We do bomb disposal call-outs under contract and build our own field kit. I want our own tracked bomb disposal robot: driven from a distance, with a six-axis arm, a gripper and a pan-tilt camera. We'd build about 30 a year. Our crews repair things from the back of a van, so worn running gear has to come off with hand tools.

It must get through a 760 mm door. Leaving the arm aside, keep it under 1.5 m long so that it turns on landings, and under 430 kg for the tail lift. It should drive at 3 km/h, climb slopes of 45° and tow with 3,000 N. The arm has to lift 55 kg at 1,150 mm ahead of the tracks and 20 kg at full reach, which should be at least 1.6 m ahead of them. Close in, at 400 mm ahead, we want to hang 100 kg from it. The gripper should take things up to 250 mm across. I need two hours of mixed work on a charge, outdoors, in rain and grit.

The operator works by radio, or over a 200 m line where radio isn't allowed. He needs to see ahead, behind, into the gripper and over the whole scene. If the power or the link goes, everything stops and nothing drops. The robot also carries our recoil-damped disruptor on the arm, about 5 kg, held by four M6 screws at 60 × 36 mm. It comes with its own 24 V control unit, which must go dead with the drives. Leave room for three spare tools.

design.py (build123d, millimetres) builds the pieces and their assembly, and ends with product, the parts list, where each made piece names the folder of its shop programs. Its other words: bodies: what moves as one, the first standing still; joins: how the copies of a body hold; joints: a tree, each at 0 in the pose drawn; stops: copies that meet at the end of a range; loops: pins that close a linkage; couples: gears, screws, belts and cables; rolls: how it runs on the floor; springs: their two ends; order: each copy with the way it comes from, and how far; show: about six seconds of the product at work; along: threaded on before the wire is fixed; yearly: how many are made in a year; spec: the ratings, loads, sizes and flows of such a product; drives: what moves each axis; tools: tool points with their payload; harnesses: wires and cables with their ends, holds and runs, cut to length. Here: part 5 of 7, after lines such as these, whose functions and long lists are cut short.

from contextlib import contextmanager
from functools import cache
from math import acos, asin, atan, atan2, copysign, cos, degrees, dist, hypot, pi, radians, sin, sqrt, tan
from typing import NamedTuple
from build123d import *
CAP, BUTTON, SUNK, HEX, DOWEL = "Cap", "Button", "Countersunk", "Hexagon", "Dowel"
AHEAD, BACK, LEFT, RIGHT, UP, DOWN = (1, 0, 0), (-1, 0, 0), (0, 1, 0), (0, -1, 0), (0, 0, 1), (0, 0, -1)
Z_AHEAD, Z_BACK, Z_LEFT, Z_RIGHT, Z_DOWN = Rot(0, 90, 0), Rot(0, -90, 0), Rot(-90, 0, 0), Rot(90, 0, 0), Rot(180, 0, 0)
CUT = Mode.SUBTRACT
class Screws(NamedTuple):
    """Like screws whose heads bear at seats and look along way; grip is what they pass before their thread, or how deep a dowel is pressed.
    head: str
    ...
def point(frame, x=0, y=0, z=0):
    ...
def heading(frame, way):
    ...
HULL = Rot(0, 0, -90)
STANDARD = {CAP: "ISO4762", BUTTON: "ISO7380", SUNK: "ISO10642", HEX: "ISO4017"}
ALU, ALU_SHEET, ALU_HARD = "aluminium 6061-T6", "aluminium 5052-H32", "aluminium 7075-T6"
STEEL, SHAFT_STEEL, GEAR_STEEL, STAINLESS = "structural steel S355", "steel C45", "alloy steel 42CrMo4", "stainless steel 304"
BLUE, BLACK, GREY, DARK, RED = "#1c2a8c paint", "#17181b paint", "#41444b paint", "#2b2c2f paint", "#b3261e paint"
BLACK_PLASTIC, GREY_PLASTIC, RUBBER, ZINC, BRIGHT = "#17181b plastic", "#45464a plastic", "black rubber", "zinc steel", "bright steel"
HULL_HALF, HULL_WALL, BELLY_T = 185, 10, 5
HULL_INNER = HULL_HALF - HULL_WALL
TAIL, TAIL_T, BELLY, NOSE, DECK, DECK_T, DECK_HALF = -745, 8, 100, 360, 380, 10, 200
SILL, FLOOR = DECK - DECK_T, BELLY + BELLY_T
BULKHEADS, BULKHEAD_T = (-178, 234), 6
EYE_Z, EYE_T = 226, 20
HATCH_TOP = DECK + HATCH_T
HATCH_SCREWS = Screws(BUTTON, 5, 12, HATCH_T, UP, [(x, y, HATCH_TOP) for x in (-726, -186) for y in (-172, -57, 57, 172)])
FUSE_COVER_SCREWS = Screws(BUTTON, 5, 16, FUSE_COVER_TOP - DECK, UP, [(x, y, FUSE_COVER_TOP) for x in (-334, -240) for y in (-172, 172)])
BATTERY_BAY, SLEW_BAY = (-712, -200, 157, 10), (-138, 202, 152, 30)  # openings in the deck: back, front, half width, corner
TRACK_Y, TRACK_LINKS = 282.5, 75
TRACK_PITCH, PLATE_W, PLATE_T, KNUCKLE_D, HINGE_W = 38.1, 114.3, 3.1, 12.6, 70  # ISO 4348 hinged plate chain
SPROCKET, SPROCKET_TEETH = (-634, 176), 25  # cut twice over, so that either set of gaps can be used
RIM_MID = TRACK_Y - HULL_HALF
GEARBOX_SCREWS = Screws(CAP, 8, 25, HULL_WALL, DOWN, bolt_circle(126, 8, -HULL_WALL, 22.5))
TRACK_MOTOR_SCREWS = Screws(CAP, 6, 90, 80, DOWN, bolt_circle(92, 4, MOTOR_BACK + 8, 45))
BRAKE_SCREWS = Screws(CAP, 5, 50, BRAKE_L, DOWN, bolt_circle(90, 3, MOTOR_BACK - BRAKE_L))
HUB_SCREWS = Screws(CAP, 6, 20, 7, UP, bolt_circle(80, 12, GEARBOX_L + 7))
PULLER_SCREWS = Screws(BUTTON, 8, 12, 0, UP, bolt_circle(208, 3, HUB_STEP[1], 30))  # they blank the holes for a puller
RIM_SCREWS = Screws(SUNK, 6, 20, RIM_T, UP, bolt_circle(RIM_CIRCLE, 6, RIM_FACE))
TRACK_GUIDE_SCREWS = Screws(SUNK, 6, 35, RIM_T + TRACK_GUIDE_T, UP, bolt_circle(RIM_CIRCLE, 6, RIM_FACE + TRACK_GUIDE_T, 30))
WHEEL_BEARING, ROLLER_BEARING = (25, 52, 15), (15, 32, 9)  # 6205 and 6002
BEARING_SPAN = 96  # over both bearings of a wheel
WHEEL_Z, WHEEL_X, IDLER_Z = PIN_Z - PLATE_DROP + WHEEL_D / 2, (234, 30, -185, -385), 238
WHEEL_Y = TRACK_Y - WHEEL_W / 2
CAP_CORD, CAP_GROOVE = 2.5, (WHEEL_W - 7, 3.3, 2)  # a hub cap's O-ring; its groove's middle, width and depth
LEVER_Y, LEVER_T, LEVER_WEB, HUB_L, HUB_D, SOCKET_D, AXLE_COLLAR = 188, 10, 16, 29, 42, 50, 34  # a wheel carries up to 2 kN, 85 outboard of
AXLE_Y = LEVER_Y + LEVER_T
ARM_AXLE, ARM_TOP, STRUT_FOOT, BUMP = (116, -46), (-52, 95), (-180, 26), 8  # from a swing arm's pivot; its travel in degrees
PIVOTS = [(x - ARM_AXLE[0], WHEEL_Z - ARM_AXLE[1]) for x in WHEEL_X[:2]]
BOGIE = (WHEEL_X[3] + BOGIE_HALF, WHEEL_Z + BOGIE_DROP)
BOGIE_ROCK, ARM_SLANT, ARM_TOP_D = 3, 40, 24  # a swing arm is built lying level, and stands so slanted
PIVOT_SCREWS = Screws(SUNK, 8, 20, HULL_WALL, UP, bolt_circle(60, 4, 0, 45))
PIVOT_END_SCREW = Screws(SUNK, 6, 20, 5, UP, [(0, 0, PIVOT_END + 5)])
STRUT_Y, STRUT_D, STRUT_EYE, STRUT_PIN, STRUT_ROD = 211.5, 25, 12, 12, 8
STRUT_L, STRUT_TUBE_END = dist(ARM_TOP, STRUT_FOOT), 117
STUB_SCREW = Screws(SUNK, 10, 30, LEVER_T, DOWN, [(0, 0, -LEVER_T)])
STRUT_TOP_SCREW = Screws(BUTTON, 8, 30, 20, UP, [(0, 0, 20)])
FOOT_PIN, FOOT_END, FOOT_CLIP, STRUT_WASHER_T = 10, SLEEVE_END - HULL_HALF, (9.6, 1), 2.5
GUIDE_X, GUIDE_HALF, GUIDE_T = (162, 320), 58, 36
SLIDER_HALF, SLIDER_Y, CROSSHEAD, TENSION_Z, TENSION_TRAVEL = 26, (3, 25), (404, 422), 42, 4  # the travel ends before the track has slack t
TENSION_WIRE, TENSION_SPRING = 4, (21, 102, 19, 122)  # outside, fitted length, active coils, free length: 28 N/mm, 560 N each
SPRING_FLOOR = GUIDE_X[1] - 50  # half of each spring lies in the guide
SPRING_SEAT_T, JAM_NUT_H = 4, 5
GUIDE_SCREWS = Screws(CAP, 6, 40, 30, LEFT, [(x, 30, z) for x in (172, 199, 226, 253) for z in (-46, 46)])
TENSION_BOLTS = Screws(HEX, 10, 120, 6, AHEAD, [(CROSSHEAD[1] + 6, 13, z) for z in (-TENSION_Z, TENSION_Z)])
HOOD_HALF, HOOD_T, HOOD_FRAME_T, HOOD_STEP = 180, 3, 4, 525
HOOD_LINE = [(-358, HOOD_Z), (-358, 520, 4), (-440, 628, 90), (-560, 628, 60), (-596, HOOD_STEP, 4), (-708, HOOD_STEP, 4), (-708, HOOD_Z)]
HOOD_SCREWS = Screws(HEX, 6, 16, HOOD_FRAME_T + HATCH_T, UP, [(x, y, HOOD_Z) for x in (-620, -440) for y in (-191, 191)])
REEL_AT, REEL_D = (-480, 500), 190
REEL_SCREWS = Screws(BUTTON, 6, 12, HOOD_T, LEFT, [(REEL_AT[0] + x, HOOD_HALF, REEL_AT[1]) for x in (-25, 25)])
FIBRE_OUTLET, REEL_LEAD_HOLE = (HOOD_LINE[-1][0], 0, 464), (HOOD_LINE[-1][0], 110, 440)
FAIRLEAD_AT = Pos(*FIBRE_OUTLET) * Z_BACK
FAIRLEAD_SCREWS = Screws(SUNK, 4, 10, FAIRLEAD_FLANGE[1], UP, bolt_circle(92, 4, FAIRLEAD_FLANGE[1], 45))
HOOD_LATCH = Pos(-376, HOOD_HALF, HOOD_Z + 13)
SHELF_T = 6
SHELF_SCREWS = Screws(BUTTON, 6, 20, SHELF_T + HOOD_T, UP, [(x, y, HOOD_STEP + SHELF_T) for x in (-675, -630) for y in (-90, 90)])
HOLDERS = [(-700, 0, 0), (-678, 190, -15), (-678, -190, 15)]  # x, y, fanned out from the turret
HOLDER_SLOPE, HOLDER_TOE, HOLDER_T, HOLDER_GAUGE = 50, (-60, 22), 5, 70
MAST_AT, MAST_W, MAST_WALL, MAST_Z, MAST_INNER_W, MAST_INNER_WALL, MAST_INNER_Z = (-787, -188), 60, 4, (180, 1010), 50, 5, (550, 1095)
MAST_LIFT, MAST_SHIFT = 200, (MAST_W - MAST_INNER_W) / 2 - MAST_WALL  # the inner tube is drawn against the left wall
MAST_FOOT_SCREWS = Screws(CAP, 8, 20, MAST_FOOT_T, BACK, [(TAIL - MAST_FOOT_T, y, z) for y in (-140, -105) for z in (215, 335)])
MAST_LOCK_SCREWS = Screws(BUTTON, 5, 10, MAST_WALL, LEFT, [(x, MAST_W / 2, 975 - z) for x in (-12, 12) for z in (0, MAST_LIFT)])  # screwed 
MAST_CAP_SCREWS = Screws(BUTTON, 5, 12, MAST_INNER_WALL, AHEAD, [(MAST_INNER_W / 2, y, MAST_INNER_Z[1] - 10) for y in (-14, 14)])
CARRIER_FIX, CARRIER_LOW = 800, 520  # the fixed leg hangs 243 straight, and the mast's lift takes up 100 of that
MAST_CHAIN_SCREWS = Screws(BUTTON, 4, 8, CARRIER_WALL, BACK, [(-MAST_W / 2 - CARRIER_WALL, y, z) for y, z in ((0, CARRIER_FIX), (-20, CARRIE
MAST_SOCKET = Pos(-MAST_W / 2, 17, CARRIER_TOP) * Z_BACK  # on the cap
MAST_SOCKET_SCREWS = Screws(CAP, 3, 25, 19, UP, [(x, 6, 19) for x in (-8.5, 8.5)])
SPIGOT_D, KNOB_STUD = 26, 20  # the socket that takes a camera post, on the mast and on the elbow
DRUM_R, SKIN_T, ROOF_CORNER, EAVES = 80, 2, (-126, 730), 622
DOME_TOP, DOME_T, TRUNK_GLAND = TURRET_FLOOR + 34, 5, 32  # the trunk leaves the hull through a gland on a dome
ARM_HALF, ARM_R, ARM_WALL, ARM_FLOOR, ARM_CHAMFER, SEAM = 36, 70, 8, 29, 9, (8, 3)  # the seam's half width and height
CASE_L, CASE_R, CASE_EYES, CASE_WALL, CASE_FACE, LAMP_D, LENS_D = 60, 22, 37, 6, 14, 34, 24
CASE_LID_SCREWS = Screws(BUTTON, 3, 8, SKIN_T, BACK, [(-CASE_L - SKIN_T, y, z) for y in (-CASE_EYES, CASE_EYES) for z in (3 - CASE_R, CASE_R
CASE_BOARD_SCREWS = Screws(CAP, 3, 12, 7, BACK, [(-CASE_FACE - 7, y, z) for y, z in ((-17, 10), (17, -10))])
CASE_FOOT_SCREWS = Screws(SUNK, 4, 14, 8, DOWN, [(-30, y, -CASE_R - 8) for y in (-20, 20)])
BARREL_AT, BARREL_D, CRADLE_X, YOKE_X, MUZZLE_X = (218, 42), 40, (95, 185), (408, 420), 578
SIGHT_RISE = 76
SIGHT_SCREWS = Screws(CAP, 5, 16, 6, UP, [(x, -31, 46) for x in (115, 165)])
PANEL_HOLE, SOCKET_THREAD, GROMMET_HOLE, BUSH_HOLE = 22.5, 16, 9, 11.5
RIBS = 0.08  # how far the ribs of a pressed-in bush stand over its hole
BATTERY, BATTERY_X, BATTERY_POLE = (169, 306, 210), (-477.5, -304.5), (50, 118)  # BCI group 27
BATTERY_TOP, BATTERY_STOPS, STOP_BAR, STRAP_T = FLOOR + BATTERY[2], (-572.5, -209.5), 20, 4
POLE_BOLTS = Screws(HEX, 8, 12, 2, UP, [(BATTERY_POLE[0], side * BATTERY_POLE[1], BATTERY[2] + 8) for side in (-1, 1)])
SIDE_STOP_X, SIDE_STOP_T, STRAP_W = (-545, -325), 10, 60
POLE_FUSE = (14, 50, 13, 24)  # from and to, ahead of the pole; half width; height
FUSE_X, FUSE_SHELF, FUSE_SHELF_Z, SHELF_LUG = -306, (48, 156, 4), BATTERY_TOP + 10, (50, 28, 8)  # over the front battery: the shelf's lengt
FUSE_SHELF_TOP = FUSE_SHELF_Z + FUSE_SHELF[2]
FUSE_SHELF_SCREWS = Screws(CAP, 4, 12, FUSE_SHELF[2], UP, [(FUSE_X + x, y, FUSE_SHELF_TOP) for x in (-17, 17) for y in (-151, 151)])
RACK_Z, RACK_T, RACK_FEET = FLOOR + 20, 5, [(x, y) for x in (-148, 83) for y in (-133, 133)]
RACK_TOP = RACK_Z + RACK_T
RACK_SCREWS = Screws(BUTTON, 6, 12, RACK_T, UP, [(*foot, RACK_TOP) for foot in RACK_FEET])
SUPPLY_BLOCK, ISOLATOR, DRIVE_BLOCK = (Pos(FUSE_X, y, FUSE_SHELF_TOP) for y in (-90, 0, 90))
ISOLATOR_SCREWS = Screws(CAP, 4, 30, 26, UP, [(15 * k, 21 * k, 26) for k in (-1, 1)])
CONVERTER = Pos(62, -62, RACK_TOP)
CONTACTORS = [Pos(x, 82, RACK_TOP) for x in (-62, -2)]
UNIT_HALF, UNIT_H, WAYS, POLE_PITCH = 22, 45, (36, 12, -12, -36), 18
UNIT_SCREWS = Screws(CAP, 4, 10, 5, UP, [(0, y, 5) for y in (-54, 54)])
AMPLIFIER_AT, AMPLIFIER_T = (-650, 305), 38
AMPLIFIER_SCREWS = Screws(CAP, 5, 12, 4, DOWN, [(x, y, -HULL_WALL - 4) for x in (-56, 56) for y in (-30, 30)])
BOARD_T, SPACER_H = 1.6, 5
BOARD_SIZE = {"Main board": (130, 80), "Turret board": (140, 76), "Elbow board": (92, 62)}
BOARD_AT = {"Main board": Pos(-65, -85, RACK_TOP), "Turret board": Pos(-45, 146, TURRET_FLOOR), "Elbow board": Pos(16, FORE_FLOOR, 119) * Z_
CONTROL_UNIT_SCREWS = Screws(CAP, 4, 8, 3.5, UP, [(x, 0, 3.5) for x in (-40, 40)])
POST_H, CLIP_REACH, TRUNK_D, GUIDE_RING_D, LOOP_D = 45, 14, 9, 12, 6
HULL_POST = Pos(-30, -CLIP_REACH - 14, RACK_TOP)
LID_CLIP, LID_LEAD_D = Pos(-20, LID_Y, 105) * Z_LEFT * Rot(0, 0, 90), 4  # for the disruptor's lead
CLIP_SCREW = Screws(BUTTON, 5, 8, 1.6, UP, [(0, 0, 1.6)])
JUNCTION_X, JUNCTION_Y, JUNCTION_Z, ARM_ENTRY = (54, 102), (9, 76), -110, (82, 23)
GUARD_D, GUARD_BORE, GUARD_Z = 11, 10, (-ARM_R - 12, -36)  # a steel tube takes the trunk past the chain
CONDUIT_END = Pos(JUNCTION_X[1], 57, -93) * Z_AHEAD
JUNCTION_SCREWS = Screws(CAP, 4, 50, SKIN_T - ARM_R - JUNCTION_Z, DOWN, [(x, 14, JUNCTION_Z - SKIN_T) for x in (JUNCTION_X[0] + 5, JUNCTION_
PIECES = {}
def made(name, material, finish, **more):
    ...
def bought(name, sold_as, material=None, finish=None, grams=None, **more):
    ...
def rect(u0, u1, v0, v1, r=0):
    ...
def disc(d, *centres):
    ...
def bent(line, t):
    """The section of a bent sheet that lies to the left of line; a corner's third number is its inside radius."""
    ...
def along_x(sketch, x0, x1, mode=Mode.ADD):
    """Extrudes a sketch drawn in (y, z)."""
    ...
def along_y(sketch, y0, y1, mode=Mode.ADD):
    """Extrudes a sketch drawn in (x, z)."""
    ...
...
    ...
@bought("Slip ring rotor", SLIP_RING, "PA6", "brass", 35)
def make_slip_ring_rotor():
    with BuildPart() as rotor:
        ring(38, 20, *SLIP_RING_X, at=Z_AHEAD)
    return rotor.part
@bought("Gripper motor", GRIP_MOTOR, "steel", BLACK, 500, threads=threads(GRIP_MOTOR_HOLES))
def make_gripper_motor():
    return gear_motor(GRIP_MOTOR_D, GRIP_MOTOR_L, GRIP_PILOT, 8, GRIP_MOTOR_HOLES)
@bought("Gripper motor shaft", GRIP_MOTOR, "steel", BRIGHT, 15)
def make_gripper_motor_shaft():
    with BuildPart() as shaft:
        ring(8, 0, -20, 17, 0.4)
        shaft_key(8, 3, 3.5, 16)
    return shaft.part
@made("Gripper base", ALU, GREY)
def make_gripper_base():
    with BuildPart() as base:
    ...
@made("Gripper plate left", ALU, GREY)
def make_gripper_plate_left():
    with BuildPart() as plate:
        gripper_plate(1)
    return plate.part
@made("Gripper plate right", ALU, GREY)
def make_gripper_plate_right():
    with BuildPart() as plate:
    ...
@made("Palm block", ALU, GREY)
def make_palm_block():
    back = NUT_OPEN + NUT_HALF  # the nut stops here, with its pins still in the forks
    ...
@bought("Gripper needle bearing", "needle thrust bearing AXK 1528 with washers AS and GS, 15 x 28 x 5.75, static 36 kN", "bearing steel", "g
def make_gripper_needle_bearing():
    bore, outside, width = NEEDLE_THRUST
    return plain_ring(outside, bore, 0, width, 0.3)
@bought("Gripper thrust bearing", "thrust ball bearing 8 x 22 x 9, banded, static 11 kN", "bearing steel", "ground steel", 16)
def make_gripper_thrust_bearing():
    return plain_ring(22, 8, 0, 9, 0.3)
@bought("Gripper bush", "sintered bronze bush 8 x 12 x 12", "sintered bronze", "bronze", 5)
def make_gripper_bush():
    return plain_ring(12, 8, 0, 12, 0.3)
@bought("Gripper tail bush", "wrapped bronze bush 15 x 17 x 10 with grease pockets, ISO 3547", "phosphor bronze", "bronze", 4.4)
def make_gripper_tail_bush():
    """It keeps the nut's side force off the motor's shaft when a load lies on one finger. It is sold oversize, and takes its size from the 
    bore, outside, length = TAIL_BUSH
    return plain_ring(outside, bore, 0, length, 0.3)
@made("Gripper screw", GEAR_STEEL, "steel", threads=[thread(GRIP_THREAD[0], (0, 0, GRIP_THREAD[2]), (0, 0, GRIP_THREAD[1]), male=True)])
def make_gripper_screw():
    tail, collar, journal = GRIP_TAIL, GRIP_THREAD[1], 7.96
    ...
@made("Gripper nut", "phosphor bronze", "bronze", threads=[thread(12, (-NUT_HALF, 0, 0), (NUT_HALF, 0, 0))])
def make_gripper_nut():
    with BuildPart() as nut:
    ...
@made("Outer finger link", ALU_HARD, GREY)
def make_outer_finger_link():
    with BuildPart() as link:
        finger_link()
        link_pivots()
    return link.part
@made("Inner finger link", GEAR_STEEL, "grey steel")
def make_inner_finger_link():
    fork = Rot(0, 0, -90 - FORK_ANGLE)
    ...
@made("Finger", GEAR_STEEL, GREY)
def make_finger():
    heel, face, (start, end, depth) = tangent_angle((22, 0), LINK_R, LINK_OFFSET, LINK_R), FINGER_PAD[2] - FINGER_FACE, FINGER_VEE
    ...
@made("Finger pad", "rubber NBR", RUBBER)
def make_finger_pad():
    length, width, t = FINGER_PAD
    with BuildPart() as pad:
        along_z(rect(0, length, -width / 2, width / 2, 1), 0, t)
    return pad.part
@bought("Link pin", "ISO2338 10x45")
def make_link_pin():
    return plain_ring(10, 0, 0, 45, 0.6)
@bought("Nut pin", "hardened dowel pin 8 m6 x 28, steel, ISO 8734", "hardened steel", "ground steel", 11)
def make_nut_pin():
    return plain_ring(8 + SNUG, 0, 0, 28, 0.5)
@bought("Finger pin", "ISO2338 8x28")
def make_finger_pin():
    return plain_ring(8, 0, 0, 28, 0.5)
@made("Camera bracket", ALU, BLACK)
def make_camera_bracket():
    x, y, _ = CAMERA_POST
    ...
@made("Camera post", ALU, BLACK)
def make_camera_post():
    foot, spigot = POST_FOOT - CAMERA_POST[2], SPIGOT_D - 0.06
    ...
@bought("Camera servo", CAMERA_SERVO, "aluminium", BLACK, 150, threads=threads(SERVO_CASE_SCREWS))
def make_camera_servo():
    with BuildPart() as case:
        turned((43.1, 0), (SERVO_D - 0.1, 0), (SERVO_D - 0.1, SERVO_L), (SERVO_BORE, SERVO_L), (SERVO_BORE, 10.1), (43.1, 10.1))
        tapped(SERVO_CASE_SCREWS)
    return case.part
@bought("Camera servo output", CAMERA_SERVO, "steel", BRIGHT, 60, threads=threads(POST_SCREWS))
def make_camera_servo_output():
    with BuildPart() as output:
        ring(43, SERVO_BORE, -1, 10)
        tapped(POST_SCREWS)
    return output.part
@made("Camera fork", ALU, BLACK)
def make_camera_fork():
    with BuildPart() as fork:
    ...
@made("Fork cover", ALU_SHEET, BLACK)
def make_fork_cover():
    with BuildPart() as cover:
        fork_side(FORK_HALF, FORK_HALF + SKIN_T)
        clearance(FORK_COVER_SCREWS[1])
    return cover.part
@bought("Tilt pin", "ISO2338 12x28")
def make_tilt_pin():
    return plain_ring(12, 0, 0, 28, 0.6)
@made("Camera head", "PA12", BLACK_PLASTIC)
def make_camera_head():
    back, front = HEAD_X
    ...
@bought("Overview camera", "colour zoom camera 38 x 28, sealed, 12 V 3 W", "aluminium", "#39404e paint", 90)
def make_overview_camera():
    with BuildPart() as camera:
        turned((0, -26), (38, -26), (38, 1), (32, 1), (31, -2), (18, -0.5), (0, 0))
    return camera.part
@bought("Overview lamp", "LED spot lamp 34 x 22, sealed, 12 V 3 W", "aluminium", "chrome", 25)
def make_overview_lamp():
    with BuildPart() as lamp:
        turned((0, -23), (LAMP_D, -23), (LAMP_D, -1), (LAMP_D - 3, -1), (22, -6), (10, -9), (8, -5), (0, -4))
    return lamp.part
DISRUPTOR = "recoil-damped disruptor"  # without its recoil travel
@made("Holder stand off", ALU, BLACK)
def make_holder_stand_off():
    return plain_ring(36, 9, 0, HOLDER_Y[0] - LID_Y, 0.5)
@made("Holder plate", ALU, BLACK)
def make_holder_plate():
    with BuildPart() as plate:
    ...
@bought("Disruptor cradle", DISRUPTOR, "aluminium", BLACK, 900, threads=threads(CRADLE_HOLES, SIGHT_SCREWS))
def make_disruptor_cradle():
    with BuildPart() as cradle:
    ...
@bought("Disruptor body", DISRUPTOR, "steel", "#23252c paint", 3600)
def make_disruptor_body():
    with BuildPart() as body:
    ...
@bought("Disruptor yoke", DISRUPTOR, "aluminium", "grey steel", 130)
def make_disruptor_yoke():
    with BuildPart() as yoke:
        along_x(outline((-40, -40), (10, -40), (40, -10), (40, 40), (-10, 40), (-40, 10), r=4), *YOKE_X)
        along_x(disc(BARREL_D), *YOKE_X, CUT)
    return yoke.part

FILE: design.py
@bought("Disruptor damper", DISRUPTOR, "steel", "grey steel", 190)
def make_disruptor_damper():
    ribs = [(d, x + dx) for x in range(CRADLE_X[1] + 1, YOKE_X[0] - 5, 6) for d, dx in ((13, 0), (19, 1.5), (19, 3), (13, 4.5))]
    with BuildPart() as damper:
        turned((0, CRADLE_X[1]), (13, CRADLE_X[1]), *ribs, (13, YOKE_X[0]), (0, YOKE_X[0]))
    return damper.part


@bought("Disruptor control unit", "the disruptor maker's sealed control unit with CAN, two-step arming and isolated output, 24 V 3 W", "aluminium", GREY, 110)
def make_disruptor_control_unit():
    with BuildPart() as unit:
        along_z(rect(-34, 34, -14, 14, 2), 0, 26)
        along_z(rect(-46, 46, -8, 8, 2), 0, CONTROL_UNIT_SCREWS.grip)
        clearance(CONTROL_UNIT_SCREWS)
    return unit.part


@bought("Sight", "reflex sight with aiming camera, 12 V 2 W", "aluminium", BLACK, 520)
def make_sight():
    with BuildPart() as sight:
        turned((0, 15), (50, 15), (50, 95), (40, 100), (40, 165), (46, 170), (46, 195), (38, 195), (38, 188), (0, 188), at=on_x((0, SIGHT_RISE), 0))
        along_z(rect(105, 175, -38, 14, 3), 40, 46)
        along_z(rect(110, 160, -12, 12, 3), 46, SIGHT_RISE - 12)
        along_z(disc(24, (140, 0)), SIGHT_RISE, SIGHT_RISE + 33)
        along_y(disc(20, (140, SIGHT_RISE)), 0, 31)
        clearance(SIGHT_SCREWS)
    return sight.part


@bought("Sight lens", "reflex sight with aiming camera, 12 V 2 W", "glass", "#b5481c paint", 8)
def make_sight_lens():
    return plain_ring(38, 0, 188, 191)


# ---------------------------------------------------------------- supply
@made("Battery stop", ALU, BLUE, threads=[thread(8, (0, 0, 0), (0, 0, STOP_BAR))])
def make_battery_stop():
    with BuildPart() as stop:
        along_z(rect(-STOP_BAR / 2, STOP_BAR / 2, -160, 160), 0, STOP_BAR)
        holes(8, STOP_BAR, DOWN, (0, 0, 0))
    return stop.part


@made("Battery side stop", ALU, BLUE)
def make_battery_side_stop():
    """Welded along its outer foot only, so that the batteries stand clear of the bead."""
    with BuildPart() as stop:
        along_x(rect(-SIDE_STOP_T / 2, SIDE_STOP_T / 2, 0, STOP_BAR), *SIDE_STOP_X)
    return stop.part


@bought("Battery", "sealed lead gel battery 12 V 85 Ah, M8 terminals", "ABS", "grey plastic", 29000, threads=threads(POLE_BOLTS))
def make_battery():
    with BuildPart() as battery:
        along_z(rect(-BATTERY[0] / 2, BATTERY[0] / 2, -BATTERY[1] / 2, BATTERY[1] / 2, 6), 0, BATTERY[2])
        along_z(disc(20, *[seat[:2] for seat in POLE_BOLTS.seats]), BATTERY[2], BATTERY[2] + 6)
        tapped(POLE_BOLTS)
    return battery.part


@bought("Pole fuse", "insulated battery terminal fuse 58 V 200 A for an M8 pole", "PA6", "red plastic", 90)
def make_pole_fuse():
    start, end, half, height = POLE_FUSE
    with BuildPart() as fuse:
        along_z(rect(-10, start + 2, -10, 10, 2) - disc(8.4), 0, POLE_BOLTS.grip)
        along_z(rect(start, end, -half, half, 2), -4, height - 4)
    return fuse.part


@bought("Battery link", "flexible copper braid link 50 mm2, sleeved, with pressed ends, 80 between two holes for M8, 250 A", "copper", "tin", 50)
def make_battery_link():
    """It is 7 longer than the poles are apart, and its bow lets the batteries shift."""
    pole, t = (BATTERY_X[1] - BATTERY_X[0]) / 2 - BATTERY_POLE[0], POLE_BOLTS.grip
    with BuildPart() as link:
        along_y(bent([(-pole - 10, 0), (13 - pole, 0, 6), (0, 14, 12), (pole - 13, 0, 6), (pole + 10, 0)], t), -12.5, 12.5)
        holes(8.4, t, DOWN, (-pole, 0, 0), (pole, 0, 0))
    return link.part


@bought("Battery rod", "ROD M8x225")
def make_battery_rod():
    return plain_ring(8, 0, -225, 0, 0.8)


@made("Battery strap", ALU_SHEET, "aluminium")
def make_battery_strap():
    with BuildPart() as strap:
        along_z(rect(BATTERY_STOPS[0] - 12, BATTERY_STOPS[1] + 12, -STRAP_W / 2, STRAP_W / 2, 8), BATTERY_TOP, BATTERY_TOP + STRAP_T)
        holes(9, STRAP_T, DOWN, *[(x, 0, BATTERY_TOP) for x in BATTERY_STOPS])
    return strap.part


@bought("Rack buffer", "rubber buffer mount 20 x 20 M6, two tapped holes", "rubber NR", RUBBER, 16, threads=[thread(6, (0, 0, z), (0, 0, end)) for z, end in ((0, 8), (20, 12))])
def make_rack_buffer():
    with BuildPart() as buffer:
        turned((0, 8), (6, 8), (6, 0), (20, 0), (20, 20), (6, 20), (6, 12), (0, 12))
    return buffer.part


def board_screws(board):
    length, width = BOARD_SIZE[board]
    return Screws(CAP, 3, 10, SPACER_H + BOARD_T, UP, [(u * (length / 2 - 4), v * (width / 2 - 4), SPACER_H + BOARD_T) for u in (-1, 1) for v in (-1, 1)])


@made("Rack plate", ALU_SHEET, "aluminium")
def make_rack_plate():
    with BuildPart() as rack:
        along_z(rect(-160, 95, -145, 145, 10), RACK_Z, RACK_TOP)
        clearance(RACK_SCREWS)
        for unit in (CONVERTER, *CONTACTORS):
            tapped(UNIT_SCREWS.on(unit), RACK_T)
        tapped(board_screws("Main board").on(BOARD_AT["Main board"]), RACK_T)
        holes(5, RACK_T, UP, point(HULL_POST))
    return rack.part


@made("Shelf lug", ALU, BLUE)
def make_shelf_lug():
    length, reach, t = SHELF_LUG
    with BuildPart() as lug:
        along_x(rect(HULL_INNER - reach, HULL_INNER, FUSE_SHELF_Z - t, FUSE_SHELF_Z), -length / 2, length / 2)
        tapped(FUSE_SHELF_SCREWS.on(Pos(-FUSE_X, 0, 0)))
    return lug.part


@made("Fuse shelf", ALU_SHEET, "aluminium")
def make_fuse_shelf():
    """The front battery slides back from under it, once the rear one is out."""
    length, half, t = FUSE_SHELF
    with BuildPart() as shelf:
        along_z(rect(FUSE_X - length / 2, FUSE_X + length / 2, -half, half, 4), FUSE_SHELF_Z, FUSE_SHELF_TOP)
        clearance(FUSE_SHELF_SCREWS)
        for screws in (UNIT_SCREWS.on(SUPPLY_BLOCK), UNIT_SCREWS.on(DRIVE_BLOCK), ISOLATOR_SCREWS.on(ISOLATOR)):
            tapped(screws, t)
    return shelf.part


def rack_unit(terminals):
    """A moulded case on two feet, with shrouded screw terminals: {the way they face: their places}."""
    with BuildPart() as unit:
        along_z(rect(-UNIT_HALF, UNIT_HALF, -48, 48, 3), 0, UNIT_H)
        along_z(rect(-12, 12, -60, 60, 3), 0, 5)
        clearance(UNIT_SCREWS)
        for face, seats in terminals.items():
            holes(11, 2, face, *seats)
    return unit.part


@bought("Fuse block", "two-pole distribution block 32 V 250 A with three bolt-down fuses under a clip-on lid", "PA6", BLACK_PLASTIC, 320)
def make_fuse_block():
    return rack_unit({face: [(face[0] * UNIT_HALF, y, (UNIT_H + row * POLE_PITCH) / 2) for row in (-1, 1) for y in WAYS] for face in (AHEAD, BACK)})


@bought("Battery isolator", "battery master switch 48 V 275 A, surface mounted", "PA6", "red plastic", 200)
def make_battery_isolator():
    top = ISOLATOR_SCREWS.grip
    with BuildPart() as switch:
        along_z(rect(-UNIT_HALF, UNIT_HALF, -28, 28, 4), 0, top)
        along_z(disc(36), top, top + 8)
        along_z(rect(-17, 17, -5, 5, 3), top + 8, top + 24)
        clearance(ISOLATOR_SCREWS)
    return switch.part


@bought("Contactor", "DC contactor 24 V 200 A, coil 24 V 7 W", "PA6", GREY_PLASTIC, 480)
def make_contactor():
    return rack_unit({UP: [(0, WAYS[k], UNIT_H) for k in (0, 3)]})


@bought("DC converter", "DC converter 24 V to 12 V 120 W, current-limited", "aluminium", "aluminium", 350)
def make_dc_converter():
    return rack_unit({UP: [(0, y / 2, UNIT_H) for y in WAYS]})


@bought("Track amplifier", "four-quadrant servo amplifier 24 V 80 A, 120 A peak, with supply current limit, CAN, encoder input and brake output", "aluminium", GREY, 900)
def make_track_amplifier():
    with BuildPart() as amplifier:
        along_z(rect(-65, 65, -48, 48, 4), -HULL_WALL - 4, -HULL_WALL)
        along_z(rect(-51, 51, -48, 48, 4), -HULL_WALL - AMPLIFIER_T, -HULL_WALL - 4)
        clearance(AMPLIFIER_SCREWS)
    return amplifier.part


PANEL_THREAD = {"male": True, "d": 22, "pitch": 1.5, "from": [0, 0, 0], "to": [0, 0, -18]}


def panel_unit(*head):
    """IEC 60947-5-1 body for a hole of 22.5."""
    turned((0, -36), (20, -36), (20, -18), (22, -18), (22, 0), (29.5, 0), *head)


@bought("Stop button", "emergency stop button 22 mm, 40 mm head, twist release, 2 NC, 24 V 3 A", "PA6", "red plastic", 55, threads=[PANEL_THREAD])
def make_stop_button():
    with BuildPart() as button:
        panel_unit((29.5, 11), (22, 11), (22, 20), (40, 20), (40, 32, 4), (0, 36))
    return button.part


@bought("Key switch", "panel key switch 22 mm, 2 positions, 24 V 10 A", "zinc", "chrome", 70, threads=[PANEL_THREAD])
def make_key_switch():
    with BuildPart() as switch:
        panel_unit((29.5, 9), (26, 12), (0, 12))
        along_y(rect(-11, 11, 10, 36, 5), -1, 1)
    return switch.part


@bought("Charging socket", "panel socket 22 mm, 2 poles, 32 V 20 A, with cap", "PA6", BLACK_PLASTIC, 35, threads=[PANEL_THREAD])
def make_charging_socket():
    with BuildPart() as socket:
        panel_unit((29.5, 4), (26, 4), (26, 18, 2), (0, 18))
    return socket.part


def thin_nut(d, flats, height=4):
    with BuildPart() as nut:
        with BuildSketch():
            RegularPolygon(flats / 2, 6, major_radius=False)
            Circle(d / 2, mode=CUT)
        extrude(amount=height)
    return nut.part


@bought("Panel nut", "panel nut M22 x 1.5", "brass", "nickel", 9, threads=[{**PANEL_THREAD, "male": False, "to": [0, 0, 4]}])
def make_panel_nut():
    return thin_nut(22, 27)


# ---------------------------------------------------------------- boards and what holds the cables
def bare_board(name):
    with BuildPart() as board:
        with BuildSketch():
            RectangleRounded(*BOARD_SIZE[name], 2)
            with Locations(*[seat[:2] for seat in board_screws(name).seats]):
                Circle(1.6, mode=CUT)
        extrude(amount=BOARD_T)
    return board.part


@made("Main board", "FR4", "green")
def make_main_board():
    return bare_board("Main board")


@made("Turret board", "FR4", "green")
def make_turret_board():
    return bare_board("Turret board")


@made("Elbow board", "FR4", "green")
def make_elbow_board():
    return bare_board("Elbow board")


@bought("Board spacer", "spacer sleeve 6 x 3.2 x 5", "PA6", "white plastic", 0.2)
def make_board_spacer():
    return plain_ring(6, 3.2, 0, SPACER_H)


@bought("Cable post", "hexagon standoff M5 x 45, male and female", "steel", ZINC, 18, threads=[thread(5, (0, 0, 0), (0, 0, -6), male=True), thread(5, (0, 0, POST_H), (0, 0, POST_H - 10))])
def make_cable_post():
    with BuildPart() as post:
        with BuildSketch():
            RegularPolygon(4, 6, major_radius=False)
        extrude(amount=POST_H)
        along_z(disc(5), -6, 0)
        holes(5, 10, UP, (0, 0, POST_H))
    return post.part


def p_clip(bore):
    with BuildPart() as clip:
        along_z(rect(-6, 6, -6, CLIP_REACH), 0, CLIP_SCREW.grip)
        along_x(disc(bore + 4, (CLIP_REACH, bore / 2 + 2.2)), -6, 6)
        along_x(disc(bore, (CLIP_REACH, bore / 2 + 2.2)), -6, 6, CUT)
        clearance(CLIP_SCREW)
    return clip.part


@bought("Trunk clip", "cushioned cable clamp 9 for M5", "steel", ZINC, 6)
def make_trunk_clip():
    return p_clip(TRUNK_D)


@bought("Guide ring", "nylon cable clamp 12 for M5", "PA6", BLACK_PLASTIC, 2)
def make_guide_ring():
    """Wider than the trunk, which twists freely in it."""
    return p_clip(GUIDE_RING_D)


@bought("Loop clip", "cushioned cable clamp 6 for M5", "steel", ZINC, 5)
def make_loop_clip():
    return p_clip(LOOP_D)


@bought("Lead clip", "cushioned cable clamp 4 for M5", "steel", ZINC, 4)
def make_lead_clip():
    return p_clip(LID_LEAD_D)


@bought("Tie mount", "adhesive cable tie mount 19 x 19", "PA6", "white plastic", 1)
def make_tie_mount():
    with BuildPart() as mount:
        along_z(rect(-9.5, 9.5, -9.5, 9.5, 2), 0, 1.5)
        along_z(rect(-4.5, 4.5, -3, 3), 1.5, 4.5)
        along_y(rect(-2.5, 2.5, 1.5, 3.3), -3, 3, CUT)
    return mount.part


@bought("Grommet", "rubber grommet 5 x 9 for 2 mm sheet", "rubber", RUBBER, 1)
def make_grommet():
    hole, wall = GROMMET_HOLE, SKIN_T
    with BuildPart() as rubber:
        turned((5, -wall - 1.5), (hole + 2, -wall - 1.5), (hole + 3, -wall), (hole, -wall), (hole, 0), (hole + 3, 0), (hole + 2, 1.5), (5, 1.5))
    return rubber.part


TRUNK_GLAND_THREAD = {"male": True, "d": TRUNK_GLAND, "pitch": 1.5, "from": [0, 0, 0], "to": [0, 0, -12]}


@bought("Trunk gland", "split cable gland M32 x 1.5 with a seal for 9 mm, IP66", "PA6", BLACK_PLASTIC, 30, threads=[TRUNK_GLAND_THREAD])
def make_trunk_gland():
    """It closes round the finished trunk, which has a water block of adhesive shrink sleeve there."""
    with BuildPart() as gland:
        turned((24, -12), (TRUNK_GLAND, -12), (TRUNK_GLAND, 0), (40, 0), (40, 20), (30, 25), (14, 25), (TRUNK_D, 19), (TRUNK_D, 5), (24, 0))
    return gland.part


@bought("Trunk gland nut", "gland lock nut M32 x 1.5", "brass", "nickel", 14, threads=[{**TRUNK_GLAND_THREAD, "male": False, "to": [0, 0, 4]}])
def make_trunk_gland_nut():
    return thin_nut(TRUNK_GLAND, 36)


def strain_relief(bore):
    with BuildPart() as bush:
        turned((bore, -8), (GROMMET_HOLE + RIBS, -8), (GROMMET_HOLE + RIBS, 0), (12, 0), (11, 3), (bore, 3))
    return bush.part


@bought("Strain relief", "ribbed strain relief bush for a 9 mm hole and 5.5 mm cable", "PA6", BLACK_PLASTIC, 1)
def make_strain_relief():
    return strain_relief(5.5)


@bought("Loop relief", "ribbed strain relief bush for a 9 mm hole and 6 mm cable", "PA6", BLACK_PLASTIC, 1)
def make_loop_relief():
    return strain_relief(LOOP_D)


@bought("Coax relief", "ribbed strain relief bush for a 9 mm hole and 2.5 mm cable", "PA6", BLACK_PLASTIC, 1)
def make_coax_relief():
    return strain_relief(2.5)


@bought("Cable bush", "ribbed cable bush for a hole of 11.5, bore 10, 6 long", "PA6", BLACK_PLASTIC, 0.2)
def make_cable_bush():
    return plain_ring(BUSH_HOLE + RIBS, 10, 0, 6)


SOCKET_SHANK = [thread(SOCKET_THREAD, (0, 0, 0), (0, 0, -8), male=True)]


@bought("Cable gland", "cable gland M16 x 1.5 with reducing seal, cable 2 to 6 mm, nylon, IP68", "PA6", BLACK_PLASTIC, 8, threads=SOCKET_SHANK)
def make_cable_gland():
    with BuildPart() as gland:
        turned((8, -8), (SOCKET_THREAD, -8), (SOCKET_THREAD, 0), (21, 0), (21, 19), (15, 25), (8, 25), (8, 18), (4.4, 15), (4.4, 9), (8, 6))
    return gland.part


@bought("Conduit fitting", "swivel fitting M16 for flexible conduit 20", "PA6", BLACK_PLASTIC, 16, threads=SOCKET_SHANK)
def make_conduit_fitting():
    with BuildPart() as fitting:
        turned((12, -8), (SOCKET_THREAD, -8), (SOCKET_THREAD, 0), (30, 0), (30, 22), (24.5, 22), (24.5, 4), (12, 4))
    return fitting.part


@bought("Gland nut", "gland lock nut M16 x 1.5", "brass", "nickel", 4, threads=[thread(SOCKET_THREAD, (0, 0, 0), (0, 0, 4))])
def make_gland_nut():
    return thin_nut(SOCKET_THREAD, 20)


def panel_socket(nose, reach):
    with BuildPart() as socket:
        with BuildSketch():
            RegularPolygon(10, 6, major_radius=False)
        extrude(amount=4)
        turned((0, -8), (SOCKET_THREAD, -8), (SOCKET_THREAD, 2), (nose, 2), (nose, reach), (0, reach))
    return socket.part


@bought("Accessory socket", "screw-in socket M12 A-coded, 8 ways, shank M16, 30 V 2 A", "brass", "nickel", 21, threads=SOCKET_SHANK)
def make_accessory_socket():
    return panel_socket(14, 8)


@bought("Socket cap", "push-on protective cap for an M12 socket", "TPE", "#b9bcc0 plastic", 2)
def make_socket_cap():
    with BuildPart() as cap:
        turned((13.6, 4), (19, 4), (19, 13), (17, 14), (6, 14), (6, 17), (0, 17), (0, 8), (13.6, 8))
    return cap.part


@bought("Aerial socket", "BNC bulkhead socket, shank M16", "brass", "nickel", 20, threads=SOCKET_SHANK)
def make_aerial_socket():
    return panel_socket(10, 7)


@bought("Breather", "membrane vent plug M16 x 1.5, IP67", "PA6", BLACK_PLASTIC, 5, threads=SOCKET_SHANK)
def make_breather():
    """Lets out what gas the batteries give off."""
    return panel_socket(17, 8)


@bought("Turret vent", "hooded vent plug 36, M16 x 1.5", "aluminium", "aluminium", 18, threads=SOCKET_SHANK)
def make_turret_vent():
    with BuildPart() as vent:
        turned((0, -8), (SOCKET_THREAD, -8), (SOCKET_THREAD, 0), (36, 0), (36, 3), (24, 5), (22, 12, 2), (0, 12))
    return vent.part


@made("Junction box", ALU, BLACK)
def make_junction_box():
    with BuildPart() as box:
        along_z(rect(*JUNCTION_X, *JUNCTION_Y, 3), JUNCTION_Z, -ARM_R)
        along_z(rect(*JUNCTION_X, ARM_HALF, JUNCTION_Y[1]), -ARM_R - 9, -ARM_R, CUT)  # clears the roof when the arm folds back
        along_z(rect(JUNCTION_X[0] + 10, JUNCTION_X[1] - 9, JUNCTION_Y[0] + 4, JUNCTION_Y[1] - 4, 5.5), JUNCTION_Z, -ARM_R - 12, CUT)
        holes(GUARD_D + 0.1, 14, UP, (*ARM_ENTRY, -ARM_R))
        holes(SOCKET_THREAD, 10, AHEAD, point(CONDUIT_END))
        clearance(JUNCTION_SCREWS)
    return box.part


@made("Trunk guard", STAINLESS, "stainless steel")
def make_trunk_guard():
    return plain_ring(GUARD_D, GUARD_BORE, *GUARD_Z)


@made("Junction lid", ALU_SHEET, BLACK)
def make_junction_lid():
    with BuildPart() as lid:
        along_z(rect(*JUNCTION_X, *JUNCTION_Y, 3), JUNCTION_Z - SKIN_T, JUNCTION_Z)
        clearance(JUNCTION_SCREWS)
    return lid.part


# ---------------------------------------------------------------- putting it together
PLACES, BODIES, JOINS, ORDER = {}, {"hull": []}, [], []
JOINTS, COUPLES, LOOPS, SPRINGS, STOPS, DRIVES = [], [], [], [], [], []
BENCH = [ORDER]


def copy(piece, body, place):
    PLACES.setdefault(piece, []).append(place)
    name = f"{piece}-{len(PLACES[piece])}"
    BODIES.setdefault(body, []).append(name)
    return name


def step(names, frame, way, travel):
    """One step of the order; way is a direction in frame, or a list of moves from the place outward."""
    move = {"path": [heading(frame, leg) for leg in way]} if isinstance(way, list) else {"from": heading(frame, way), "travel": travel}
    BENCH[-1].append({"put": names, **(move if any("put" in s for s in BENCH[-1]) else {})})


def fit(piece, body, place, way=UP, travel=60, **joins):
    """Puts one copy, and joins it: press=copy, weld=[copies]."""
    name = copy(piece, body, place)
    step([name], place, way, travel)
    for how, others in joins.items():
        JOINS.extend([name, other, how] for other in ([others] if isinstance(others, str) else others))
    return name


def fit_unit(parts, place, way=UP, travel=60):
    """Puts the parts of one bought unit, {piece: body}, in one step."""
    names = [copy(piece, body, place) for piece, body in parts.items()]
    step(names, place, way, travel)
    return names


def fit_bearing(kind, outer_body, inner_body, place, way, seat):
    outer, inner = fit_unit({f"{kind} outer ring": outer_body, f"{kind} inner ring": inner_body}, place, way, 45)
    JOINS.append([outer, seat, "press"])
    return inner

def fasten(screws, body, frame, through=None):
    """Screws inside a housing come in through its opening, which lies that way."""
    size = f"M{screws.d}x{screws.length}"
    piece = f"{screws.head} screw {size}"
    PIECES[piece] = {"bought": f"{STANDARD[screws.head]} {size}", "finish": "stainless steel" if screws.head == BUTTON else ZINC}
    names = [copy(piece, body, frame * Plane(seat, z_dir=screws.way).location) for seat in screws.seats]
    if through:
        step(names, Location(), [tuple(Vector(heading(frame, screws.way)) * (screws.length + 40)), tuple(Vector(through) * 300)], 0)
    else:
        step(names, frame, screws.way, screws.length + 1)
    return names


def press_dowels(kind, dowels, body, frame, into):
    """A round dowel centres the piece, unless it has a pilot. The diamond pin only clocks it: its lands lie across the line between the two."""
    *others, last = dowels.seats
    line = Vector(last) - Vector(others[0] if others else (0, 0, last[2]))
    pieces = len(others) * [f"{kind} dowel"] + [f"{kind} diamond pin"]
    names = [copy(piece, body, frame * Plane(seat, line, dowels.way).location * Pos(0, 0, -dowels.grip)) for piece, seat in zip(pieces, dowels.seats)]
    step(names, frame, dowels.way, dowels.length)
    JOINS.extend([name, into, "press"] for name in names)


def lock_nuts(d, body, frame, way, seats, travel=20):
    PIECES[f"Lock nut M{d}"] = {"bought": f"ISO7040 M{d}", "finish": "stainless steel"}
    names = [copy(f"Lock nut M{d}", body, frame * Plane(seat, z_dir=way).location) for seat in seats]
    step(names, frame, way, travel)
    return names


@contextmanager
def aside(name, frame, way=UP, travel=100):
    """What is fitted inside is built on the bench, and then put as one."""
    BENCH.append([])
    yield
    ORDER.append({"group": name, "steps": BENCH.pop()})
    step([f"@{name}"], frame, way, travel)


def joint(name, on, moves, frame, axis=UP, kind="hinge", **more):
    JOINTS.append({"name": name, "type": kind, "on": on, "moves": moves, "at": point(frame), "axis": heading(frame, axis), **more})


def drive(name, by, rated, peak, speed, **more):
    DRIVES.append({"joint": name, "by": list(by), "rated": rated, "peak": peak, "speed": speed, **more})


def weld_hull():
    """TIG fillet welds throughout; the outer seams, the nose's too, are unbroken and watertight."""
    belly = fit("Belly", "hull", HULL)
    sides = [fit("Hull side left", "hull", HULL, LEFT, weld=belly), fit("Hull side right", "hull", HULL, RIGHT, weld=belly)]
    for x in BATTERY_STOPS:
        fit("Battery stop", "hull", HULL * Pos(x, 0, FLOOR), UP, 300, weld=belly)
    for side in (1, -1):
        fit("Battery side stop", "hull", HULL * Pos(0, side * (BATTERY[1] + SIDE_STOP_T + 1) / 2, FLOOR), UP, 300, weld=belly)
    for turn, side in zip((0, 180), sides):
        fit("Shelf lug", "hull", HULL * Pos(FUSE_X, 0, 0) * Rot(0, 0, turn), RIGHT, weld=side)
    walls = [fit("Bulkhead", "hull", HULL * Pos(x, 0, 0), UP, 300, weld=[belly, *sides]) for x in BULKHEADS]
    walls.append(fit("Tail plate", "hull", HULL, BACK, weld=[belly, *sides]))
    fit("Deck", "hull", HULL, weld=[belly, *sides, *walls])
    for y, side in zip((HULL_HALF, -DECK_HALF), sides):
        fit("Side rail", "hull", HULL * Pos(0, y, SILL), LEFT if y > 0 else RIGHT, weld=side)
    fit("Towing eye", "hull", HULL * Pos(NOSE, 0, EYE_Z), AHEAD, weld=belly)


SIDES = {"left": 1, "right": -1}


def drive_frame(side):
    return HULL * outboard(side, SPROCKET, HULL_HALF)


def fit_track_drives():
    """1.6 kW at 3000 rpm through 50 to 1: 3 km/h, 240 N m without end and 360 for a minute.

    A slope of 45 degrees takes 195 N m a side, and a tow of 3000 N takes 230. The motors' heat leaves through gearbox and hull.
    """
    gears, motors = {}, {}
    for name, side in SIDES.items():
        at, turning = drive_frame(side), drive_frame(side) * Rot(0, 0, -side * SPROCKET_PHASE)
        track, rotor = f"{name} track", f"{name} track rotor"
        gears[name] = [copy("Track gearbox housing", "hull", at), copy("Track gearbox output", track, turning), copy("Track gearbox input", rotor, at)]
        step(gears[name], at, UP, 60)
        fasten(GEARBOX_SCREWS, "hull", at, UP)
        with aside(f"{name} sprocket", at):
            fit("Sprocket hub", track, turning)
            for face in (Location(), Z_DOWN):
                fit("Sprocket rim", track, turning * Pos(0, 0, RIM_MID) * face)
                fasten(RIM_SCREWS, track, turning * Pos(0, 0, RIM_MID) * face)
                fit("Sprocket guide ring", track, turning * Pos(0, 0, RIM_MID) * face)
                fasten(TRACK_GUIDE_SCREWS, track, turning * Pos(0, 0, RIM_MID) * face)
        fasten(HUB_SCREWS, track, turning)
        fasten(PULLER_SCREWS, track, turning)
        for body in (track, rotor):
            joint(body, "hull", body, at, (0, 0, side))
        COUPLES.append({"follows": rotor, "drive": track, "ratio": 50, "between": [gears[name][2], gears[name][1]], "unit": True})
    for name, side in SIDES.items():
        motors[name] = fit_unit({"Track motor": "hull", "Track motor rotor": f"{name} track rotor"}, drive_frame(side), [(0, 0, -70), (0, -300 * side, 0)])
        fasten(TRACK_MOTOR_SCREWS, "hull", drive_frame(side), UP)
        drive(f"{name} track", motors[name], 240, 360, 315, brake=True)
    for name, side in SIDES.items():
        fit_unit({"Track brake": "hull", "Track brake disc": f"{name} track rotor"}, drive_frame(side), [(0, 0, -30), (0, -300 * side, 0)])
        fasten(BRAKE_SCREWS, "hull", drive_frame(side))


def fit_wheel(name, carrier, side_name, at, axle, kind="Wheel"):
    """A road wheel, idler or return roller on its two bearings; the track turns it."""
    side = SIDES[side_name]
    place, bearing = HULL * outboard(side, at, WHEEL_Y), WHEEL_BEARING if kind == "Wheel" else ROLLER_BEARING
    with aside(name, place, UP, 120):
        sleeve = fit(f"{kind} sleeve", name, place)
        for z, way in ((0, DOWN), (BEARING_SPAN - bearing[2], UP)):
            fit_bearing(f"{kind} bearing", name, carrier, place * Pos(0, 0, z), way, sleeve)
        wheel = fit("Road wheel" if kind == "Wheel" else "Return roller", name, place, UP, 110, press=sleeve)
        fasten(sleeve_screws(bearing), name, place)
    fit(f"{kind} circlip", carrier, place * Pos(0, 0, BEARING_SPAN), UP, 30, snap=axle)
    with aside(f"{name} cap", place, UP, 20):
        fit(f"{kind} cap", name, place, press=wheel)
        fit(f"{kind} cap ring", name, place * Pos(0, 0, CAP_GROOVE[0]), DOWN, 10)
    joint(name, carrier, name, place, (0, 0, side))
    COUPLES.append({"follows": name, "drive": f"{side_name} track", "between": [wheel, f"Sprocket rim-{2 - side + name.endswith('idler')}"], "belt": f"Track chain-{1 if side > 0 else 2}"})


def fit_wall_pin(piece, side, spot):
    """Its nut comes in through the nearer opening in the deck."""
    at, inside = HULL * outboard(side, spot, HULL_HALF), HULL * outboard(side, spot, HULL_INNER) * Z_DOWN
    back, front, *_ = SLEW_BAY if spot[0] > BULKHEADS[0] else BATTERY_BAY
    way_out = [(0, -70 * side, 0), (copysign(40, (back + front) / 2 - spot[0]), 0, 0), (0, 0, 300)]
    pin = fit(piece, "hull", at, press=f"Hull side {'left' if side > 0 else 'right'}-1")
    step([copy("Flange nut", "hull", inside)], HULL, way_out, 0)
    return pin


def fit_lever(piece, body, side, pivot, turn, axles, **more):
    """A swing arm or bogie beam between its two stops. Its pin is flanged to the hull from inside, and it comes off outward."""
    stub, at = HULL * pivot_frame(side, pivot), HULL * Pos(pivot[0], side * LEVER_Y, pivot[1])
    buffers = {angle: fit("Stop buffer", "hull", HULL * outboard(side, spot, HULL_HALF), UP, 25, snap=fit_wall_pin("Lever stop", side, spot)) for angle, spot in LEVER_STOPS[pivot].items()}
    step([copy("Pivot pin", "hull", stub)], HULL, [(0, -100 * side, 0), (0, 0, 300)], 0)
    fasten(PIVOT_SCREWS, "hull", stub)
    with aside(body, stub):
        beam = fit(piece, body, at * turn)
        for face in (Z_DOWN, Pos(0, 0, HUB_L)):
            fit("Pivot bush", body, HULL * outboard(side, pivot, LEVER_Y) * face, UP, 15, press=beam)
        names = []
        for x in axles:
            names.append(fit("Wheel axle", body, HULL * outboard(side, (x, WHEEL_Z), AXLE_Y)))
            fasten(STUB_SCREW, body, HULL * outboard(side, (x, WHEEL_Z), AXLE_Y))
    fit("Pivot washer", "hull", stub, UP, 20)
    fasten(PIVOT_END_SCREW, "hull", stub)
    STOPS.extend({"joint": body, "at": angle, "between": [beam, buffer]} for angle, buffer in buffers.items())
    joint(body, "hull", body, at, RIGHT, range=sorted(LEVER_STOPS[pivot]), **more)
    return [(body, axle) for axle in names]


def fit_strut(arm, side, pivot, pin):
    top, foot = (pivot[0] + ARM_TOP[0], pivot[1] + ARM_TOP[1]), strut_foot(pivot)
    lower = HULL * Pos(foot[0], side * STRUT_Y, foot[1]) * Rot(0, degrees(atan2(top[0] - foot[0], top[1] - foot[1])), 0)
    upper, tube, rod = lower * Pos(0, 0, STRUT_L) * Z_DOWN, f"{arm} strut", f"{arm} strut rod"
    top_pin, foot_pin = HULL * outboard(side, top, AXLE_Y), HULL * outboard(side, foot, HULL_HALF)
    fit("Strut top sleeve", arm, top_pin)
    with aside(tube, foot_pin, UP, 40):
        fit("Strut bush", tube, lower * Z_LEFT, UP, 15, press=fit("Strut tube", tube, lower))
        spring = fit("Strut spring", "hull", lower * Pos(0, 0, STRUT_EYE), UP, 130)
        fit("Strut rod", rod, upper, DOWN, 70)
    fasten(STRUT_TOP_SCREW, arm, top_pin)
    fit("Strut washer", "hull", foot_pin * Pos(0, 0, FOOT_END), UP, 10)
    fit("Strut circlip", "hull", foot_pin * Pos(0, 0, FOOT_END + STRUT_WASHER_T), UP, 10, snap=pin)
    joint(tube, "hull", tube, lower, LEFT, range=[-8, 8])
    joint(rod, tube, rod, upper, UP, "slide", range=[0, STRUT_L - STRUT_EYE - STRUT_TUBE_END])
    LOOPS.append({"between": [rod, arm], "at": point(upper), "axis": heading(HULL, LEFT)})
    SPRINGS.append({"copy": spring, "from": [tube, point(lower, z=STRUT_EYE)], "to": [rod, point(upper, z=STRUT_EYE)]})


def fit_tensioner(side_name):
    side, body = SIDES[side_name], f"{side_name} tensioner"
    at = HULL * Pos(0, side * HULL_HALF, IDLER_Z) * (Location() if side > 0 else Z_DOWN)
    stub, seat = HULL * outboard(side, (IDLER_X, IDLER_Z), AXLE_Y), SPRING_FLOOR + TENSION_SPRING[1]
    with aside(body, at, LEFT):
        fit("Tensioner slide", body, at)
        axle = fit("Wheel axle", body, stub)
        fasten(STUB_SCREW, body, stub)
        for _, y, z in TENSION_BOLTS.seats:
            fit("Jam nut", body, at * Pos(CROSSHEAD[1], y, z) * Z_AHEAD, UP, 10)
        fasten(TENSION_BOLTS, body, at)
        for _, y, z in TENSION_BOLTS.seats:
            for piece, x in (("Jam nut", SPRING_SEAT_T + JAM_NUT_H), ("Jam nut", SPRING_SEAT_T), ("Spring seat", 0)):
                fit(piece, body, at * Pos(seat + x, y, z) * Z_AHEAD, DOWN, 80)
            spring = fit("Tensioner spring", "hull", at * Pos(SPRING_FLOOR, y, z) * Z_AHEAD, DOWN, 70)
            SPRINGS.append({"copy": spring, "from": ["hull", point(at, SPRING_FLOOR, y, z)], "to": [body, point(at, seat, y, z)]})
        with aside(f"{body} guide", at, BACK, 180):
            fit("Tensioner guide", "hull", at)
            for turn in (Location(), Pos(sum(GUIDE_X), 0, 0) * Rot(0, 180, 0)):
                fit("Tensioner liner", "hull", at * turn, RIGHT, 40)
    fasten(GUIDE_SCREWS, "hull", at)
    joint(body, "hull", body, at * Pos(260, 13, 0), BACK, "slide", range=[0, TENSION_TRAVEL])
    return axle


def fit_running_gear(name):
    side = SIDES[name]
    wheels, feet = [], [fit_wall_pin("Strut foot pin", side, strut_foot(pivot)) for pivot in PIVOTS]
    for k, pivot in enumerate(PIVOTS):
        wheels += fit_lever(f"Swing arm {name}", f"{name} swing arm {k + 1}", side, pivot, Rot(0, ARM_SLANT, 0), WHEEL_X[k:k + 1])
    wheels += fit_lever("Bogie beam", f"{name} bogie", side, BOGIE, Rot(0, 0, 90 - 90 * side), WHEEL_X[2:], holds_by="load")  # it rocks with the ground under the track
    for (arm, _), pivot, pin in zip(wheels, PIVOTS, feet):
        fit_strut(arm, side, pivot, pin)
    idler_axle = fit_tensioner(name)
    roller_axle = fit("Roller axle", "hull", HULL * outboard(side, ROLLER, HULL_HALF))
    fasten(STUB_SCREW, "hull", HULL * outboard(side, ROLLER, HULL_HALF), UP)
    for k, (carrier, axle) in enumerate(wheels):
        fit_wheel(f"{name} wheel {k + 1}", carrier, name, (WHEEL_X[k], WHEEL_Z), axle)
    fit_wheel(f"{name} idler", f"{name} tensioner", name, (IDLER_X, IDLER_Z), idler_axle)
    fit_wheel(f"{name} roller", "hull", name, ROLLER, roller_axle, "Roller")


def fit_track(name):
    """Each link lies in the mould, blasted and primed, and has its tread vulcanised on. The links are then pinned together and wrapped round the wheels.

    A worn link is changed with its tread, by driving out two pins.
    """
    at = HULL * Pos(0, SIDES[name] * TRACK_Y, 0)
    chain = copy("Track chain", "hull", at)
    pads = [copy("Tread pad", "hull", at * link * Pos(0, 0, -KNUCKLE_D / 2) * Z_DOWN) for link in LINKS]
    JOINS.extend([pad, chain, "overmould"] for pad in pads)
    ORDER.append({"group": f"{name} track", "steps": [{"put": [chain]}, {"put": pads, "from": heading(at, (0, SIDES[name], 0)), "travel": 130}]})
    ORDER.append({"put": [f"@{name} track"], "in_place": "wound"})


def fit_rear_deck():
    fit("Hatch seal", "hull", HULL, UP, 10)
    fit("Deck hatch", "hull", HULL, [(0, 0, 8), (0, 420, 0)])  # sideways, clear of turret and mast; no lead passes through it
    fasten(HATCH_SCREWS, "hull", HULL)
    with aside("hood", HULL):
        frame = fit("Hood frame", "hull", HULL)
        hood = fit("Hood", "hull", HULL, weld=frame)
        wall = fit("Hood side", "hull", HULL, LEFT, weld=[hood, frame])
        fit("Hood latch block", "hull", HULL * HOOD_LATCH, LEFT, weld=[wall, frame])
        fit("Hood side", "hull", HULL * Pos(0, HOOD_T - 2 * HOOD_HALF, 0), RIGHT, weld=[hood, frame])
        fit("Fibre guide", "hull", HULL * Pos(-505, 120, HOOD_LINE[2][1] + GUIDE_ROD / 2) * Rot(0, 0, -90) * Rot(110, 0, 0), LEFT, weld=hood)
        with aside("magazine", HULL, BACK):
            shelf = fit("Magazine shelf", "hull", HULL)
            for x, y, fan in HOLDERS:
                at = HULL * Pos(x, y, HOOD_STEP + SHELF_T) * Rot(0, 0, fan)
                uprights = [fit("Holder upright", "hull", at * Pos(0, side * HOLDER_GAUGE / 2, 0), weld=shelf) for side in (-1, 1)]
                fit("Holder fork", "hull", at * Pos(HOLDER_TOE[0], 0, HOLDER_TOE[1]) * Rot(0, -HOLDER_SLOPE, 0), weld=uprights)
        fasten(SHELF_SCREWS, "hull", HULL)
        lock_nuts(6, "hull", HULL, DOWN, [(x, y, z - SHELF_SCREWS.grip) for x, y, z in SHELF_SCREWS.seats])
        fit("Fibre fairlead", "hull", HULL * FAIRLEAD_AT)
        fasten(FAIRLEAD_SCREWS, "hull", HULL * FAIRLEAD_AT)
        fit("Locking knob", "hull", HULL * HOOD_LATCH * Z_LEFT, UP, 25)
        at = HULL * Pos(*REEL_LEAD_HOLE) * Z_BACK
        note_hold("hood bush", "by", fit("Strain relief", "hull", at, UP, 12, press=hood), at, (0, 0, -2.5), UP)
        reel = fit_unit({"Fibre reel": "hull", "Fibre drum": "fibre drum"}, HULL, DOWN, 250)
        fasten(REEL_SCREWS, "hull", HULL)
        fasten(REEL_SCREWS_RIGHT, "hull", HULL)
    fasten(HOOD_SCREWS, "hull", HULL)
    fit("Fuse cover seal", "hull", HULL, UP, 10, glue="Deck hatch-1")
    step([copy("Cover spacer", "hull", HULL * Pos(x, y, HATCH_TOP)) for x, y, _ in FUSE_COVER_SCREWS.seats], HULL, UP, 10)
    fit("Fuse cover", "hull", HULL, UP, 20)
    fasten(FUSE_COVER_SCREWS, "hull", HULL)
    joint("fibre reel", "hull", "fibre drum", HULL * outboard(1, REEL_AT, 0))
    drive("fibre reel", reel, 0.4, 0.8, 640)


def fit_mast():
    at = HULL * Pos(*MAST_AT)
    inner = at * Pos(0, MAST_SHIFT, 0)
    with aside("mast", at, BACK):
        tube = fit("Mast tube", "hull", at)
        fit("Mast collar", "hull", at * Pos(0, 0, 400), DOWN, 240, weld=tube)
        fit("Mast foot", "hull", HULL, AHEAD, weld=tube)
        fit("Mast inner tube", "hull", inner, UP, 480)
        fasten(MAST_LOCK_SCREWS, "hull", at)
        fit("Mast cap", "hull", inner)
        fasten(MAST_CAP_SCREWS, "hull", inner)
        for face in (Z_LEFT, Z_AHEAD):
            fit("Locking knob", "hull", inner * Pos(0, 0, MAST_INNER_Z[1] + 15) * face * Pos(0, 0, SPIGOT_D / 2), UP, 25)
        fit("Mast cable carrier", "hull", at, BACK)
        fasten(MAST_CHAIN_SCREWS, "hull", at)
        fit("Mast socket", "hull", inner * MAST_SOCKET, UP, 20)
        fasten(MAST_SOCKET_SCREWS, "hull", inner * MAST_SOCKET)
        for name, z in (("mast low", 470), ("mast middle", 635), ("mast high", CARRIER_FIX)):
            fit_tie_mount(name, "hull", at * outboard(1, (-12, z), MAST_W / 2) * Rot(0, 0, 90), tube, 6)
    fasten(MAST_FOOT_SCREWS, "hull", HULL)


def fit_camera(name, body, at):
    with aside(name, at, UP, 30) if name != "driving camera" else aside(name, at, AHEAD, 90):
        case = fit("Camera case", body, at)
        for y in (-CASE_EYES, CASE_EYES):
            fit("Lamp optic", body, at * Pos(0, y, 0) * Z_AHEAD, UP, 20, glue=case)
        fit("Camera module", body, at, BACK)
        fasten(CASE_BOARD_SCREWS, body, at)
        lid = fit("Camera lid", body, at, BACK)
        fasten(CASE_LID_SCREWS, body, at)
        fit("Grommet", body, at * Pos(-CASE_L - SKIN_T, 0, 0) * Z_BACK, UP, 10, snap=lid)
    fasten(CASE_FOOT_SCREWS, body, at)


def fit_sensor(body, face, seat, piece="Joint sensor", nut="Gland nut"):
    """A read head is screwed in until its face stands at its gap, and is locked by a nut on the seat."""
    fit(piece, body, face, UP, 50)
    fit(nut, body, seat, UP, 35)
